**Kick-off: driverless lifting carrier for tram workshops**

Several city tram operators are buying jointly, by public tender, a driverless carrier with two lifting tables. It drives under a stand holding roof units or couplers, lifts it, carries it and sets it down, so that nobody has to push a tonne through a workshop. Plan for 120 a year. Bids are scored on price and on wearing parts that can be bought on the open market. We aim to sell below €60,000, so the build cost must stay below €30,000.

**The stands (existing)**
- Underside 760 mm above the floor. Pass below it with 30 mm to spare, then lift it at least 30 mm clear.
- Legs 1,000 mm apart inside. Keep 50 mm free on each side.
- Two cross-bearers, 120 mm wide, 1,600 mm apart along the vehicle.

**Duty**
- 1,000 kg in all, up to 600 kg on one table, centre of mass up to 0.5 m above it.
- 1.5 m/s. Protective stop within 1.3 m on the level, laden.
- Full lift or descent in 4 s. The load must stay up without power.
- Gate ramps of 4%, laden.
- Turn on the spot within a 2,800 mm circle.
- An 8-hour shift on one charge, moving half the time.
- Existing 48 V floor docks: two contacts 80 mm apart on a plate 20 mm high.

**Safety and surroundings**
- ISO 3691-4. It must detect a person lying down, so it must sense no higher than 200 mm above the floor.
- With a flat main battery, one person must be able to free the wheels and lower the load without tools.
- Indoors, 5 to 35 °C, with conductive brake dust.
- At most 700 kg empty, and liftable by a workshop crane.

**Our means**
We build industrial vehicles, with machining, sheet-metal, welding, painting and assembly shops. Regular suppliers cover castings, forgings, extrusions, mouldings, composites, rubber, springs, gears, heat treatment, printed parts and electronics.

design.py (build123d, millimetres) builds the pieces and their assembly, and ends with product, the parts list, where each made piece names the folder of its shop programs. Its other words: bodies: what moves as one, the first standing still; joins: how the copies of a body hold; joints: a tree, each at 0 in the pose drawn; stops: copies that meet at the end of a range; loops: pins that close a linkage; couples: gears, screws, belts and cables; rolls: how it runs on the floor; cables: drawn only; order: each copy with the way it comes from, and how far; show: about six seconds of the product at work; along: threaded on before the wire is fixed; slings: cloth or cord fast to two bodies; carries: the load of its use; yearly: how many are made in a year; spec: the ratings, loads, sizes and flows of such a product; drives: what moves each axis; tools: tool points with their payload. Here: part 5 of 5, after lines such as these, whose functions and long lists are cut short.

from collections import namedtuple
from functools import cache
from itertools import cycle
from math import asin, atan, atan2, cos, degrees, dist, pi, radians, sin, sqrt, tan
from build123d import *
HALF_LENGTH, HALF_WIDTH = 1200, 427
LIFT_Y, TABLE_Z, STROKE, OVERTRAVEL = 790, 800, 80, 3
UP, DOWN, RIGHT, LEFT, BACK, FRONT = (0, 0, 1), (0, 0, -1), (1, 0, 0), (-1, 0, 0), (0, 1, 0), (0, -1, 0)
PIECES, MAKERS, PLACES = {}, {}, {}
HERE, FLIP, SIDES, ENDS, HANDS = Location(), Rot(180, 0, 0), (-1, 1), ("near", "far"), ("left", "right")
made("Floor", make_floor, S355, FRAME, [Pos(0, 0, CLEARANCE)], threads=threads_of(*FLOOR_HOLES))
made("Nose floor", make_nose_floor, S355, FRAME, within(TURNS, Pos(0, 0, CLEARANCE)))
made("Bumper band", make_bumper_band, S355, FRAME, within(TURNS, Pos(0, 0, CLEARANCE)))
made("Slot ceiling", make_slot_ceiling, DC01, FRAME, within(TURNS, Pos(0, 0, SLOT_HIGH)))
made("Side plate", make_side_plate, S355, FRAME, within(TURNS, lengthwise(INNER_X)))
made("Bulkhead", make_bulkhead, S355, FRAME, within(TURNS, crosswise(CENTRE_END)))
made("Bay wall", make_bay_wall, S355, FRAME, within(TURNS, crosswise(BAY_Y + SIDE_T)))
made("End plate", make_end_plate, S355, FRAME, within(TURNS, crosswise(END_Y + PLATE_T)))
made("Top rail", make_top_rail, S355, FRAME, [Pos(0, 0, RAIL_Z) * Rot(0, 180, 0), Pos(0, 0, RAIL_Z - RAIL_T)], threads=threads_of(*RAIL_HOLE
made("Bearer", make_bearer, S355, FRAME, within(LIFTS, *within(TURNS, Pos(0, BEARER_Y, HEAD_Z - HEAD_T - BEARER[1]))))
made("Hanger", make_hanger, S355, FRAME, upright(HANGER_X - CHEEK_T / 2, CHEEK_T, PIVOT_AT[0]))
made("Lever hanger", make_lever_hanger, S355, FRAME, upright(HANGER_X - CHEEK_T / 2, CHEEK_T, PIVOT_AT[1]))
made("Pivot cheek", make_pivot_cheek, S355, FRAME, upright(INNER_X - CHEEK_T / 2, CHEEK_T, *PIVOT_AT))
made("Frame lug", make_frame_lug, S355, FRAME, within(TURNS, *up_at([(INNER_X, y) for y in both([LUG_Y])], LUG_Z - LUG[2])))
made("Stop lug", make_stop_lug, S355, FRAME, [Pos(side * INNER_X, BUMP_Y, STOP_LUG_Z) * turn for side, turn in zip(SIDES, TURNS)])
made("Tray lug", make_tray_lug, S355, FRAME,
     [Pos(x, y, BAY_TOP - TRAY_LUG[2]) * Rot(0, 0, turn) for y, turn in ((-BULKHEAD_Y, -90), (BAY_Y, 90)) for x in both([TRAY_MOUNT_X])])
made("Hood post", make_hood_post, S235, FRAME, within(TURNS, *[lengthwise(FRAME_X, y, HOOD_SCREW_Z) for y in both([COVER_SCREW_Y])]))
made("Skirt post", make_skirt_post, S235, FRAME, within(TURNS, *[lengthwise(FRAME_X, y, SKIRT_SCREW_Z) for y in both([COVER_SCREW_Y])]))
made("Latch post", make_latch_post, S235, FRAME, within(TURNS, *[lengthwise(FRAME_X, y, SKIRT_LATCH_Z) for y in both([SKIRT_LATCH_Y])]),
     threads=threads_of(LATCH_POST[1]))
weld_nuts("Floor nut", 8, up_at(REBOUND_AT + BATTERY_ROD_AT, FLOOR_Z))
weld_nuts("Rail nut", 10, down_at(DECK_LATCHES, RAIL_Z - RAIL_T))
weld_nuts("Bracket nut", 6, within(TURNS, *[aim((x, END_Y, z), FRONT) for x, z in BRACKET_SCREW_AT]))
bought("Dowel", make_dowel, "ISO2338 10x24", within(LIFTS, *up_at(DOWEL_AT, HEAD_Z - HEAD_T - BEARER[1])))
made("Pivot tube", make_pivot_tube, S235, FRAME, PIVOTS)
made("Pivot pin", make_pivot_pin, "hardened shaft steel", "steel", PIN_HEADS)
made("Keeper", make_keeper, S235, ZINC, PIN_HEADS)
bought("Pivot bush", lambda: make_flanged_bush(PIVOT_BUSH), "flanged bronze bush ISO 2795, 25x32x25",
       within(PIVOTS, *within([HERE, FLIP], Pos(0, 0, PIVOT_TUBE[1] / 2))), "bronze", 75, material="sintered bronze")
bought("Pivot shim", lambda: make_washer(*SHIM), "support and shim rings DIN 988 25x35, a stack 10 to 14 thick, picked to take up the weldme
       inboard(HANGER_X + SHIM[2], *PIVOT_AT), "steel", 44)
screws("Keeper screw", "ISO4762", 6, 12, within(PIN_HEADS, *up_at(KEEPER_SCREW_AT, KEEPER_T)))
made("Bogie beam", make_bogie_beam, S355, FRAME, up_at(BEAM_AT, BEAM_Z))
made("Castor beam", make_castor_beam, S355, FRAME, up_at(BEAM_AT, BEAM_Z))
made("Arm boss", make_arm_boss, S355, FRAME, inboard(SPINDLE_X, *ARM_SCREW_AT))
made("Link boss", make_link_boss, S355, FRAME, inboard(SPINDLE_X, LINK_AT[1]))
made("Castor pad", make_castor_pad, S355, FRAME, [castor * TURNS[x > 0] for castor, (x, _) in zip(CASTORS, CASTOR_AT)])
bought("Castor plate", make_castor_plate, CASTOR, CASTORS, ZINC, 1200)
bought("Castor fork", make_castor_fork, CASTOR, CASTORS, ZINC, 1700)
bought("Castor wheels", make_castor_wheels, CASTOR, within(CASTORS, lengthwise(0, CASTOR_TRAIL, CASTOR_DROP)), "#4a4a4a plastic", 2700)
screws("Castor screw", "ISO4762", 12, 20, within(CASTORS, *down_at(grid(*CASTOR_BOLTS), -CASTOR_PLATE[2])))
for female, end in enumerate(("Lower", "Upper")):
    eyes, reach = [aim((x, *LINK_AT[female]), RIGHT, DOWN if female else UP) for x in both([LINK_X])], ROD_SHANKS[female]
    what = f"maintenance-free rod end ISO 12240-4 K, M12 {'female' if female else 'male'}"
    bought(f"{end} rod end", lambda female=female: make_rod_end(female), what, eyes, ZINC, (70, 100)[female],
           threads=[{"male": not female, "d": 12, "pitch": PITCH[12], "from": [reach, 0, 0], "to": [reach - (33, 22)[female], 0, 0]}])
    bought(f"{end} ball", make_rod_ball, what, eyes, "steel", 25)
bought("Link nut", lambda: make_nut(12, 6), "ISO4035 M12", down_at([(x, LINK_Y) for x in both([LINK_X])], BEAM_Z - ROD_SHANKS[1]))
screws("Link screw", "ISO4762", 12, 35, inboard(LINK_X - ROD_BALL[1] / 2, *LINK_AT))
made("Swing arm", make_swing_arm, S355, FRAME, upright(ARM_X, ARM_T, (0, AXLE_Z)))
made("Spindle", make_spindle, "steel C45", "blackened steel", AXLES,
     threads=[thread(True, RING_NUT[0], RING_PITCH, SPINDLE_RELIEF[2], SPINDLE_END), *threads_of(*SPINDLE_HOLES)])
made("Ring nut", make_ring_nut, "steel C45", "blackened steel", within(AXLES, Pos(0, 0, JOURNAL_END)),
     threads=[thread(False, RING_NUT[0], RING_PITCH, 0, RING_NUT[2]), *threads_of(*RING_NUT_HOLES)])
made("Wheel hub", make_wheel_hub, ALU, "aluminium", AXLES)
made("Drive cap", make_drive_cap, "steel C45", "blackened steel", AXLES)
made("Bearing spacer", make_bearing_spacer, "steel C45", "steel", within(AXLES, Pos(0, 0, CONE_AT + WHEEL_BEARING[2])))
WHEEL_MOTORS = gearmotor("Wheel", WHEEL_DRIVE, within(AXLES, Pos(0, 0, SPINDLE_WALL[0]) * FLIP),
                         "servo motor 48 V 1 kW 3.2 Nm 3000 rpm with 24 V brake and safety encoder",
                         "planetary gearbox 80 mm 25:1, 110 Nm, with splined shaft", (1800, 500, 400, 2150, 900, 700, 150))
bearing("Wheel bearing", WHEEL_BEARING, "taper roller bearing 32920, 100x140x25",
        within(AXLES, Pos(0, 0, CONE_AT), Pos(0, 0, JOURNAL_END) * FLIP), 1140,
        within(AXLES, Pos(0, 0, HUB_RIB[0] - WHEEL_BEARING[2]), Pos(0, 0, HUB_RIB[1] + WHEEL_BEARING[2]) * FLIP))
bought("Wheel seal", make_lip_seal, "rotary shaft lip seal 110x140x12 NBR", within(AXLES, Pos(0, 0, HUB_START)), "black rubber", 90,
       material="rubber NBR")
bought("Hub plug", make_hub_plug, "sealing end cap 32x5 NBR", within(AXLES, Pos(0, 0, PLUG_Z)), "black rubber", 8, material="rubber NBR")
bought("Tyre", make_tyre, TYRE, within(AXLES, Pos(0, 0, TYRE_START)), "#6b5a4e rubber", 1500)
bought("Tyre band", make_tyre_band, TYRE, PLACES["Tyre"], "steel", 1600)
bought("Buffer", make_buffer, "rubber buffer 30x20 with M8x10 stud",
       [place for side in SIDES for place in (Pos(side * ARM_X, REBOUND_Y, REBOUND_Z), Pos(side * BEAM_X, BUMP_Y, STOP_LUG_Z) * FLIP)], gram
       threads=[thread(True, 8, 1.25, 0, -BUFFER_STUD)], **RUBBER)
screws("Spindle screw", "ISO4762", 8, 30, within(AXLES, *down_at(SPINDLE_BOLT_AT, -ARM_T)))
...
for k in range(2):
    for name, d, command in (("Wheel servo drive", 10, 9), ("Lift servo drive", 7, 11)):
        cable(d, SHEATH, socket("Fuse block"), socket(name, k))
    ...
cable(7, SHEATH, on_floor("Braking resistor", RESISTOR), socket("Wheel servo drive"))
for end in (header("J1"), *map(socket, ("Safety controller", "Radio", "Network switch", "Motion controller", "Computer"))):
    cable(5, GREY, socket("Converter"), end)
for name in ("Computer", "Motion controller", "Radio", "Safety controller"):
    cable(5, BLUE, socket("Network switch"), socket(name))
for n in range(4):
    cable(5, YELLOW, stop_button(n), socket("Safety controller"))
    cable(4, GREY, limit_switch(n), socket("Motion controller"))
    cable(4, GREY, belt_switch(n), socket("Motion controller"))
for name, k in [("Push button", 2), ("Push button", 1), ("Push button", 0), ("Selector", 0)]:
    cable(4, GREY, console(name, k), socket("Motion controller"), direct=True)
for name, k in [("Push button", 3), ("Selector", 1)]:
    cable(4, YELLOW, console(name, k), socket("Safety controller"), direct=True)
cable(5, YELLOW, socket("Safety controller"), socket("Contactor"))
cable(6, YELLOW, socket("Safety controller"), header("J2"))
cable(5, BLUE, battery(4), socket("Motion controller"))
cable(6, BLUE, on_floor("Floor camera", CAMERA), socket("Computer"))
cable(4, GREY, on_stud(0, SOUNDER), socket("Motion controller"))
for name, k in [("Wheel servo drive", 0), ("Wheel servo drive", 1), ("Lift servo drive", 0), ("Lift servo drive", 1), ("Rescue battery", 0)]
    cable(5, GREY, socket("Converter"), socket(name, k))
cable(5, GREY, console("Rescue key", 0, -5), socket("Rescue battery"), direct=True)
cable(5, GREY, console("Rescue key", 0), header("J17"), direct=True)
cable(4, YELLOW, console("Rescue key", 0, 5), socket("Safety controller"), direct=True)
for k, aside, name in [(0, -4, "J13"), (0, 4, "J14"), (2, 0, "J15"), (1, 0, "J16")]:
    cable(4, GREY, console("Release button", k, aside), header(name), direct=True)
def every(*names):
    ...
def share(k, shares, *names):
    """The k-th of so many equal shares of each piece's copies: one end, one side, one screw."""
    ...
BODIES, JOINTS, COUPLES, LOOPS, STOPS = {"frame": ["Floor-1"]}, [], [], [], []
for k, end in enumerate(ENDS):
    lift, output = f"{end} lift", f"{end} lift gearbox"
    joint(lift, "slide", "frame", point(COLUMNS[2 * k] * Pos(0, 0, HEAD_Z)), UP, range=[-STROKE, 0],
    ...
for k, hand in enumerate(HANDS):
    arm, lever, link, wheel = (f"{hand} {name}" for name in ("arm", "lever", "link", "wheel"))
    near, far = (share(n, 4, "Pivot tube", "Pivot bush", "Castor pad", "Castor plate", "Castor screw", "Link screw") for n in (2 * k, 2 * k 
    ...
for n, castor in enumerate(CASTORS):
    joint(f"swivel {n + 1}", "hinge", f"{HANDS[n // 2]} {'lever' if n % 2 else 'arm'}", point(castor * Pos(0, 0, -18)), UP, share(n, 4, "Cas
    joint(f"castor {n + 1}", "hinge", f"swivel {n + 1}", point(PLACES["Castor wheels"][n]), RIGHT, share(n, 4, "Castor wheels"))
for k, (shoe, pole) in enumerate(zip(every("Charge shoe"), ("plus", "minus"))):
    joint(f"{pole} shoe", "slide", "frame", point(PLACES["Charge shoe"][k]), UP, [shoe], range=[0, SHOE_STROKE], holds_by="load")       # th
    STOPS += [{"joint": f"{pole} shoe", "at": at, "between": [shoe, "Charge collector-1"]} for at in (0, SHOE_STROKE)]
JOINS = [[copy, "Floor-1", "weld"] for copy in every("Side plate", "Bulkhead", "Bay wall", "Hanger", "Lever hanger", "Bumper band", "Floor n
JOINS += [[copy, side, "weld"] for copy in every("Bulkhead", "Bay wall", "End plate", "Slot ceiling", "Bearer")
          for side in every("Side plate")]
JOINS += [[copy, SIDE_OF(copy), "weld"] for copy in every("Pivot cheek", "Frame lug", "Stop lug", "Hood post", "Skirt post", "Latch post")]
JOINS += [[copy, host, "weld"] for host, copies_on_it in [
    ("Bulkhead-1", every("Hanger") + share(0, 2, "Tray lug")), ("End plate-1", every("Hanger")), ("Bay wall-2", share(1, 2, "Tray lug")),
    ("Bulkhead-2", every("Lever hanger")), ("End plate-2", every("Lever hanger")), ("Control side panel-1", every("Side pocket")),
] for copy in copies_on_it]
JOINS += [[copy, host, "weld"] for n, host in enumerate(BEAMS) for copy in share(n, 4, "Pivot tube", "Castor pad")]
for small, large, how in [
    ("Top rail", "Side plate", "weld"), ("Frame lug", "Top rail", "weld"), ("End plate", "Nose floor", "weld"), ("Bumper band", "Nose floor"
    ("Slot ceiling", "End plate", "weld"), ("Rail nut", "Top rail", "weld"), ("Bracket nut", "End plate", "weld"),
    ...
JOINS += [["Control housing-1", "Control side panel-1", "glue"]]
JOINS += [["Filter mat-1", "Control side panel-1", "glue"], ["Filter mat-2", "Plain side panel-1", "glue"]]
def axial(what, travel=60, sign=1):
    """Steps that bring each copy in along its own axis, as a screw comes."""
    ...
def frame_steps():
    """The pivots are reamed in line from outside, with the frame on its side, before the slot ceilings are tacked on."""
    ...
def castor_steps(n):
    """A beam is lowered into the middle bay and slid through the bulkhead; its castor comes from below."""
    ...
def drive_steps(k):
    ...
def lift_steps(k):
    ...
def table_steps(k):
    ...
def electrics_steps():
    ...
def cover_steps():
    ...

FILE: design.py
ORDER = [*frame_steps(), *axial(every("Buffer"), 20), *[step for n in range(4) for step in castor_steps(n)], *drive_steps(0), *drive_steps(1),
         *lift_steps(0), *lift_steps(1), *electrics_steps(), *table_steps(0), *table_steps(1), *cover_steps()]

if __name__ == "__main__":
    assembly = Compound(children=[
        *copies("Floor"),  # Floor
        *copies("Nose floor"),  # Nose floor
        *copies("Bumper band"),  # Bumper band
        *copies("Slot ceiling"),  # Slot ceiling
        *copies("Side plate"),  # Side plate
        *copies("Bulkhead"),  # Bulkhead
        *copies("Bay wall"),  # Bay wall
        *copies("End plate"),  # End plate
        *copies("Top rail"),  # Top rail
        *copies("Bearer"),  # Bearer
        *copies("Hanger"),  # Hanger
        *copies("Lever hanger"),  # Lever hanger
        *copies("Pivot cheek"),  # Pivot cheek
        *copies("Frame lug"),  # Frame lug
        *copies("Stop lug"),  # Stop lug
        *copies("Tray lug"),  # Tray lug
        *copies("Hood post"),  # Hood post
        *copies("Skirt post"),  # Skirt post
        *copies("Latch post"),  # Latch post
        *copies("Floor nut"),  # Floor nut
        *copies("Rail nut"),  # Rail nut
        *copies("Bracket nut"),  # Bracket nut
        *copies("Dowel"),  # Dowel
        *copies("Pivot tube"),  # Pivot tube
        *copies("Pivot pin"),  # Pivot pin
        *copies("Keeper"),  # Keeper
        *copies("Pivot bush"),  # Pivot bush
        *copies("Pivot shim"),  # Pivot shim
        *copies("Keeper screw"),  # Keeper screw
        *copies("Bogie beam"),  # Bogie beam
        *copies("Castor beam"),  # Castor beam
        *copies("Arm boss"),  # Arm boss
        *copies("Link boss"),  # Link boss
        *copies("Castor pad"),  # Castor pad
        *copies("Castor plate"),  # Castor plate
        *copies("Castor fork"),  # Castor fork
        *copies("Castor wheels"),  # Castor wheels
        *copies("Castor screw"),  # Castor screw
        *copies("Lower rod end"),  # Lower rod end
        *copies("Lower ball"),  # Lower ball
        *copies("Upper rod end"),  # Upper rod end
        *copies("Upper ball"),  # Upper ball
        *copies("Link nut"),  # Link nut
        *copies("Link screw"),  # Link screw
        *copies("Swing arm"),  # Swing arm
        *copies("Spindle"),  # Spindle
        *copies("Ring nut"),  # Ring nut
        *copies("Wheel hub"),  # Wheel hub
        *copies("Drive cap"),  # Drive cap
        *copies("Bearing spacer"),  # Bearing spacer
        *copies("Wheel gearbox"),  # Wheel gearbox
        *copies("Wheel gearbox output"),  # Wheel gearbox output
        *copies("Wheel gearbox input"),  # Wheel gearbox input
        *copies("Wheel motor"),  # Wheel motor
        *copies("Wheel motor brake"),  # Wheel motor brake
        *copies("Wheel motor encoder"),  # Wheel motor encoder
        *copies("Wheel motor rotor"),  # Wheel motor rotor
        *copies("Wheel motor screw"),  # Wheel motor screw
        *copies("Wheel bearing inner"),  # Wheel bearing inner
        *copies("Wheel bearing outer"),  # Wheel bearing outer
        *copies("Wheel seal"),  # Wheel seal
        *copies("Hub plug"),  # Hub plug
        *copies("Tyre"),  # Tyre
        *copies("Tyre band"),  # Tyre band
        *copies("Buffer"),  # Buffer
        *copies("Spindle screw"),  # Spindle screw
        *copies("Wheel gearbox screw"),  # Wheel gearbox screw
        *copies("Lock screw"),  # Lock screw
        *copies("Drive cap screw"),  # Drive cap screw
        *copies("Arm screw"),  # Arm screw
        *copies("Arm dowel"),  # Arm dowel
        *copies("Lift bed"),  # Lift bed
        *copies("Lift head"),  # Lift head
        *copies("Pillar"),  # Pillar
        *copies("Motor plate"),  # Motor plate
        *copies("Tension block"),  # Tension block
        *copies("Bearing cartridge"),  # Bearing cartridge
        *copies("Cartridge cover"),  # Cartridge cover
        *copies("Push tube"),  # Push tube
        *copies("Thrust pad"),  # Thrust pad
        *copies("Tip hub"),  # Tip hub
        *copies("Tip ring"),  # Tip ring
        *copies("Tip disc"),  # Tip disc
        *copies("Guide sleeve"),  # Guide sleeve
        *copies("Guide column"),  # Guide column
        *copies("Column socket"),  # Column socket
        *copies("Stop collar"),  # Stop collar
        *copies("Limit bracket"),  # Limit bracket
        *copies("Lift gearbox"),  # Lift gearbox
        *copies("Lift gearbox output"),  # Lift gearbox output
        *copies("Lift gearbox input"),  # Lift gearbox input
        *copies("Lift motor"),  # Lift motor
        *copies("Lift motor brake"),  # Lift motor brake
        *copies("Lift motor encoder"),  # Lift motor encoder
        *copies("Lift motor rotor"),  # Lift motor rotor
        *copies("Lift motor screw"),  # Lift motor screw
        *copies("Screw bearing inner"),  # Screw bearing inner
        *copies("Screw bearing outer"),  # Screw bearing outer
        *copies("Ball screw"),  # Ball screw
        *copies("Ball nut"),  # Ball nut
        *copies("Locknut"),  # Locknut
        *copies("Guide bush"),  # Guide bush
        *copies("Screw pulley"),  # Screw pulley
        *copies("Twin pulley"),  # Twin pulley
        *copies("Belt"),  # Belt
        *copies("Pulley washer"),  # Pulley washer
        *copies("Pillar washer"),  # Pillar washer
        *copies("Pillar nut"),  # Pillar nut
        *copies("Motor plate washer"),  # Motor plate washer
        *copies("Limit switch"),  # Limit switch
        *copies("Belt switch"),  # Belt switch
        *copies("Switch nut"),  # Switch nut
        *copies("Cable holder"),  # Cable holder
        *copies("Holder screw"),  # Holder screw
        *copies("Cartridge screw"),  # Cartridge screw
        *copies("Nut screw"),  # Nut screw
        *copies("Tip screw"),  # Tip screw
        *copies("Pulley screw"),  # Pulley screw
        *copies("Twin pulley screw"),  # Twin pulley screw
        *copies("Lift gearbox screw"),  # Lift gearbox screw
        *copies("Motor plate screw"),  # Motor plate screw
        *copies("Block screw"),  # Block screw
        *copies("Tension screw"),  # Tension screw
        *copies("Tension nut"),  # Tension nut
        *copies("Limit screw"),  # Limit screw
        *copies("Sleeve screw"),  # Sleeve screw
        *copies("Collar screw"),  # Collar screw
        *copies("Head screw"),  # Head screw
        *copies("Table plate"),  # Table plate
        *copies("Table rim"),  # Table rim
        *copies("Rim bar"),  # Rim bar
        *copies("Carrier"),  # Carrier
        *copies("Upper clamp"),  # Upper clamp
        *copies("Lower clamp"),  # Lower clamp
        *copies("Bellows"),  # Bellows
        *copies("Large table screw"),  # Large table screw
        *copies("Small table screw"),  # Small table screw
        *copies("Column screw"),  # Column screw
        *copies("Socket screw"),  # Socket screw
        *copies("Tube screw"),  # Tube screw
        *copies("Neck screw"),  # Neck screw
        *copies("Foot screw"),  # Foot screw
        *copies("Hood wall"),  # Hood wall
        *copies("Hood cap"),  # Hood cap
        *copies("Cap bond"),  # Cap bond
        *copies("Stop pocket"),  # Stop pocket
        *copies("End skirt"),  # End skirt
        *copies("Skirt catch"),  # Skirt catch
        *copies("Control side panel"),  # Control side panel
        *copies("Plain side panel"),  # Plain side panel
        *copies("Side pocket"),  # Side pocket
        *copies("Control housing"),  # Control housing
        *copies("Control panel"),  # Control panel
        *copies("Filter mat"),  # Filter mat
        *copies("Centre skirt"),  # Centre skirt
        *copies("Wheel guard"),  # Wheel guard
        *copies("Deck"),  # Deck
        *copies("Deck rib"),  # Deck rib
        *copies("Hatch"),  # Hatch
        *copies("Hatch frame"),  # Hatch frame
        *copies("Latch cup"),  # Latch cup
        *copies("Latch ring"),  # Latch ring
        *copies("Latch screw"),  # Latch screw
        *copies("Hood rest"),  # Hood rest
        *copies("Handle"),  # Handle
        *copies("Hood bush"),  # Hood bush
        *copies("Hood screw"),  # Hood screw
        *copies("Skirt bush"),  # Skirt bush
        *copies("Skirt screw"),  # Skirt screw
        *copies("Panel screw"),  # Panel screw
        *copies("Lip screw"),  # Lip screw
        *copies("Deck screw"),  # Deck screw
        *copies("Console screw"),  # Console screw
        *copies("Stop legend"),  # Stop legend
        *copies("Stop button"),  # Stop button
        *copies("Stop button block"),  # Stop button block
        *copies("Selector"),  # Selector
        *copies("Selector block"),  # Selector block
        *copies("Push button"),  # Push button
        *copies("Push button block"),  # Push button block
        *copies("Rescue key"),  # Rescue key
        *copies("Rescue key block"),  # Rescue key block
        *copies("Release button"),  # Release button
        *copies("Release button block"),  # Release button block
        *copies("Isolator"),  # Isolator
        *copies("Isolator block"),  # Isolator block
        *copies("Fan shroud"),  # Fan shroud

        *copies("Scanner bracket"),  # Scanner bracket
        *copies("Levelling plate"),  # Levelling plate
        *copies("Electronics tray"),  # Electronics tray
        *copies("Battery tray"),  # Battery tray
        *copies("Battery clamp"),  # Battery clamp
        *copies("Brake board"),  # Brake board
        *copies("Scanner"),  # Scanner
        *copies("Scanner display"),  # Scanner display
        *copies("Scanner lamps"),  # Scanner lamps
        *copies("Battery"),  # Battery
        *copies("Battery rod"),  # Battery rod
        *copies("Battery nut"),  # Battery nut
        *copies("Tray mount"),  # Tray mount
        *copies("Tray nut"),  # Tray nut
        *copies("Wheel servo drive"),  # Wheel servo drive
        *copies("Lift servo drive"),  # Lift servo drive
        *copies("Converter"),  # Converter
        *copies("Rescue battery"),  # Rescue battery
        *copies("Contactor"),  # Contactor
        *copies("Fuse block"),  # Fuse block
        *copies("Computer"),  # Computer
        *copies("Motion controller"),  # Motion controller
        *copies("Network switch"),  # Network switch
        *copies("Radio"),  # Radio
        *copies("Safety controller"),  # Safety controller
        *copies("Duct"),  # Duct
        *copies("Side duct"),  # Side duct
        *copies("Edge guard"),  # Edge guard
        *copies("Gland"),  # Gland
        *copies("Gland nut"),  # Gland nut
        *copies("Braking resistor"),  # Braking resistor
        *copies("Floor camera"),  # Floor camera
        *copies("Charge collector"),  # Charge collector
        *copies("Charge shoe"),  # Charge shoe
        *copies("Fan"),  # Fan
        *copies("Fan guard"),  # Fan guard
        *copies("Antenna"),  # Antenna
        *copies("Sounder"),  # Sounder
        *copies("Stud nut"),  # Stud nut
        *copies("Board spacer"),  # Board spacer
        *copies("Camera spacer"),  # Camera spacer
        *copies("Board screw"),  # Board screw
        *copies("Unit screw"),  # Unit screw
        *copies("Floor screw"),  # Floor screw
        *copies("Side duct screw"),  # Side duct screw
        *copies("Fan screw"),  # Fan screw
        *copies("Scanner screw"),  # Scanner screw
        *copies("Levelling screw"),  # Levelling screw
        *copies("Levelling nut"),  # Levelling nut
        *copies("Draw stud"),  # Draw stud
        *copies("Draw washer"),  # Draw washer
        *copies("Draw nut"),  # Draw nut
        *copies("Bracket washer"),  # Bracket washer
        *copies("Bracket screw"),  # Bracket screw
    ])

LOWERED, RAISED = {"near lift": -STROKE, "far lift": -STROKE}, {"near lift": 0, "far lift": 0}
product = {
    "name": "Twin-lift mobile platform",
    "yearly": 120,
    "pieces": PIECES,
    "bodies": BODIES,
    "joins": JOINS,
    "joints": JOINTS,
    "stops": STOPS,
    "loops": LOOPS,
    "couples": COUPLES,
    # Lifts: 1.27 Nm x 10 through belts and 5 mm ball screws gives 12 kN at 25 mm/s; the gearbox limits the peak.
    # Wheels: 3.2 Nm x 25 gives 70 Nm after losses; 115 rpm is 1.5 m/s. The drives are limited to the gearbox's 110 Nm.
    "drives": [{"joint": f"{end} lift", "by": share(k, 2, "Lift motor", "Lift motor rotor"), "rated": 12000, "peak": 22000, "speed": 25,
                "brake": True} for k, end in enumerate(ENDS)]
    + [{"joint": f"{hand} wheel", "by": share(k, 2, "Wheel motor", "Wheel motor rotor"), "rated": 70, "peak": 110, "speed": 690, "brake": True}
       for k, hand in enumerate(HANDS)],
    "tools": [{"on": f"Table plate-{k + 1}", "at": [0, side * LIFT_Y, TABLE_Z], "payload_kg": 600} for k, side in enumerate(SIDES)],
    "rolls": {"along": list(FRONT), "wheels": [[f"{hand} wheel", f"Tyre-{k + 1}"] for k, hand in enumerate(HANDS)]
              + [[f"castor {n + 1}", f"Castor wheels-{n + 1}"] for n in range(4)]},
    "slings": [[f"Bellows-{k + 1}", "frame", f"{end} lift"] for k, end in enumerate(ENDS)],
    # Rails
    #   48 V battery bus, 100 Ah, fused 125 A: battery, isolator, fuse block (red and black, 25 mm2).
    #   Charging, 60 A, fused 80 A: the collector's two shoes to the battery's own port (red and black, 16 mm2), which is dead away from the dock.
    #   48 V drive bus, 70 A rated, 125 A for seconds: fuse block, contactor, back to four fuses.
    #   Each wheel drive has 32 A and 2 x 4 mm2, each lift drive 16 A and 2 x 1.5 mm2; the converter, ahead of the contactor, 10 A and 2 x 1.5 mm2.
    #   24 V logic, 15 A, 8 A taken, on whenever the isolator is: converter, eleven fused outputs (grey) to computer, motion controller, network switch,
    #   radio, safety controller, brake board J1, the rescue battery's charger and the logic of all four drives, which also feeds their encoders.
    #   24 V rescue supply, 3 A: rescue battery, both poles through the rescue key, brake board J17 (grey).
    # Loads
    #   Wheel motors, 26 A, limited to 41 A peak: wheel servo drives (orange, 4 x 4 mm2); the braking resistor hangs on the left drive's chopper.
    #   Their safety encoders go to the same drives, and through them on to the safety controller (green).
    #   Lift motors, 11 A, 20 A peak: lift servo drives (orange, 4 x 1.5 mm2); absolute encoders to the same drives (green).
    #   Four brakes, 0.5 A each: brake board J3 to J6 (grey). Each drive releases and checks its own, by J9 to J12, and only while it holds torque:
    #   the lifts stay braked on the way, the wheels while a load is lifted, and a drive that trips drops its brake. Two fans, 0.2 A each: J7 and J8.
    #   Limit switches, belt switches, one selector, three buttons and the sounder: motion controller (grey), with CAN to each drive and the battery (blue).
    #   Floor camera: computer (blue). Two antennas: radio. Computer, motion controller, radio, safety controller and both scanners: network switch (blue).
    # Stop circuit (yellow, two channels)
    #   Four stop buttons, two scanners, the rescue key, the mode selector and the reset button go to the safety controller, which picks the scanners'
    #   fields by the wheels' speed and direction. At a stop it has the drives slow down at 1.2 m/s2 and watches them do so,
    #   allowing for the 0.69 m/s2 and 1.77 m of a laden stop down a 4% ramp, for which the fields are set too. Then it drops both relays
    #   of the brake board by J2, one in the brakes' plus and one in their return, and takes the torque off all four drives.
    #   A scanner's stop leaves the contactor closed; a stop button, the rescue key or a fault opens it too. Encoders, speed monitor and CAN stay alive.
    #   It gives no new start unless the relays' forcibly guided contacts have read back open.
    # Rescue, from the shelf in the left side, with the main battery dead or a stop button pressed
    #   The key switches the rescue supply on. Three buttons then open the brakes for as long as they are held: both wheels (J13, J14), so that
    #   the vehicle can be pushed, the near lift (J15) and the far lift (J16). Without torque, a lift's drive loads its motor with the dynamic brake,
    #   so that 600 kg sink at under 10 mm/s. Letting go sets the brake again.
    # Each lead ends in a keyed plug; plugs and cable ties are not drawn
    "cables": CABLES,
    "order": ORDER,
    # Either table takes 600 kg, both together 1,000 kg.
    "carries": [{"on": [copy], "newtons": 5900} for copy in every("Table plate")],
    "show": [{"move": LOWERED, "seconds": 1.3}, {"move": {"roll": 700}, "seconds": 1.5}, {"move": RAISED, "seconds": 1.8},
             {"move": {"roll": 550, **{f"swivel {n + 1}": 180 for n in range(4)}}, "seconds": 0.6}, {"move": {"roll": 0}, "seconds": 1.2}],
    "spec": {"size": [2 * HALF_LENGTH, 2 * HALF_WIDTH, TABLE_Z], "grams": 550000, "volts": 48, "run_hours": 8},
}
